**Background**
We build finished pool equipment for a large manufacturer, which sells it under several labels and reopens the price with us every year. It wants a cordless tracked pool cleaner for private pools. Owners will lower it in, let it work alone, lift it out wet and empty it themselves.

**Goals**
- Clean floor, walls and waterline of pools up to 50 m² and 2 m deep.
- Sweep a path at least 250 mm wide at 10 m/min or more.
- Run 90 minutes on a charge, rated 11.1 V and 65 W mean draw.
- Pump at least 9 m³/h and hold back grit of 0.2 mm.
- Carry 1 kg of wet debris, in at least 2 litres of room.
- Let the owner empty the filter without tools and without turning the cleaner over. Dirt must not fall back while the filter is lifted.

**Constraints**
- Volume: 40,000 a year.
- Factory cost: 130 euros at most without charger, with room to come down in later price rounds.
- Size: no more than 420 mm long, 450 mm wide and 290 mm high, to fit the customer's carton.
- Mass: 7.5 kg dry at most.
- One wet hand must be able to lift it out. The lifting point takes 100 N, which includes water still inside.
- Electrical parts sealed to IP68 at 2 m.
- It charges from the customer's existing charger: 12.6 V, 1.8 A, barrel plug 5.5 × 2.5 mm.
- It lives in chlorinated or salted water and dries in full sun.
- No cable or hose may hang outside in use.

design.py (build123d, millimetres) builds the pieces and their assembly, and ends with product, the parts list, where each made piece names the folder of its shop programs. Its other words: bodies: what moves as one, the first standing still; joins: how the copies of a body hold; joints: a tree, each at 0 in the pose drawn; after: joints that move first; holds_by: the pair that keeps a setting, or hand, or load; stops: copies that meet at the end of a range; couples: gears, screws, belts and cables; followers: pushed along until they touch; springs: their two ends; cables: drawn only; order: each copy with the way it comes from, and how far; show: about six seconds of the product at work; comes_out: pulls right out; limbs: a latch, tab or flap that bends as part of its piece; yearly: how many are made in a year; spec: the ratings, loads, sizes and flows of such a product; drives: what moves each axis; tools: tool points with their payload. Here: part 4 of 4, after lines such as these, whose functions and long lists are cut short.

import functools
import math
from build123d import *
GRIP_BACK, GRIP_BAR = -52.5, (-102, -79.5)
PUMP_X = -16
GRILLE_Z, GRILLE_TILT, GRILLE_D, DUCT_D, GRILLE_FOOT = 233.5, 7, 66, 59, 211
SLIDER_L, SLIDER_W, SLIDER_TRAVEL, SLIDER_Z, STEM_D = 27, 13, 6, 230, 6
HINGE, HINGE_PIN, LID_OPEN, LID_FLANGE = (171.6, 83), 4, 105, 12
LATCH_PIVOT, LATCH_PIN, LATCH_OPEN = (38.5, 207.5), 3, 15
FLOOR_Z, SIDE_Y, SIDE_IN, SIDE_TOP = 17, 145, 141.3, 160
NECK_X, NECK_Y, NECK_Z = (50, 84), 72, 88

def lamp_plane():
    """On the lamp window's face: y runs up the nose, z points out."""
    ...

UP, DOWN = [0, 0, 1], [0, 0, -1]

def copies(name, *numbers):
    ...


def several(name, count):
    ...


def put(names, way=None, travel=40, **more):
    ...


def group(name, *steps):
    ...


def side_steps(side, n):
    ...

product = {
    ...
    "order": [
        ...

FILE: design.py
        group("hood",
              put("Top-1"), put("Slider-1", UP, 20), group("magnet", put("Magnet holder-1"), put("Magnet-1", DOWN, 10)),
              put("@magnet", DOWN, 20), put("Slider screw-1", DOWN, 20), put("Grip bar-1", DOWN, 30), put(copies("Grip screw", 5, 6), DOWN), put("Grip liner-1", DOWN, 60), put(several("Grip screw", 4), DOWN),
              put("Lid-1", UP, 60), put("Latch spring-1", UP, 30), put("Latch-1", UP, 45, turn={"at": [LATCH_PIVOT[0], 0, LATCH_PIVOT[1]], "axis": [0, 1, 0], "angle": 3 - LATCH_OPEN}), put("Latch pin-1", [0, -1, 0], 210),
              group("frame with lamp", put("Frame-1"), put("Lamp window-1", list(-lamp_plane().z_dir), 20), put("Lamp-1", list(-lamp_plane().z_dir), 20)),
              put("@frame with lamp", DOWN, 190), put(several("Top screw", 4), DOWN), put("Hinge pin-1", [0, -1, 0], 25), put("Hinge pin-2", [0, 1, 0], 25)),
        put("@hood", UP, 190), *side_steps("near", 1), *side_steps("far", 2), put("Port cap-1", UP, 30),
    ],
    "show": [{"move": {"slider": SLIDER_TRAVEL}, "seconds": 0.4}, {"move": {"propeller": 720, "inlet flap": 60}, "seconds": 0.4},
             {"move": {"near wheel": -200, "far wheel": -200, "propeller": 3600}, "seconds": 1.6, "steady": True},
             {"move": {"near wheel": -300, "far wheel": -100, "propeller": 5400}, "seconds": 1, "steady": True},
             {"move": {"slider": 0, "inlet flap": 0, "latch": -LATCH_OPEN}, "seconds": 0.4}, {"move": {"lid": LID_OPEN}, "seconds": 1.1}, {"move": {"latch": 0, "basket": 250}, "seconds": 1.3}],
    "spec": {"grams": 6600,
             "volts": 11.1, "watts": 65, "ip": 68, "run_hours": 1.5,
             "flows": [{"of": "water", "bar": 0.02, "in": [sum(NECK_X) / 2, 0, FLOOR_Z + 4], "out": [PUMP_X + 12, 6, GRILLE_Z - 10], "open": {"inlet flap": 70}}],
             "loads": [{"on": "Top-1", "newtons": 100, "way": UP, "at": [sum(GRIP_BAR) / 2, 0, 240]}]},  # lifted out by the grip, with water in it
}
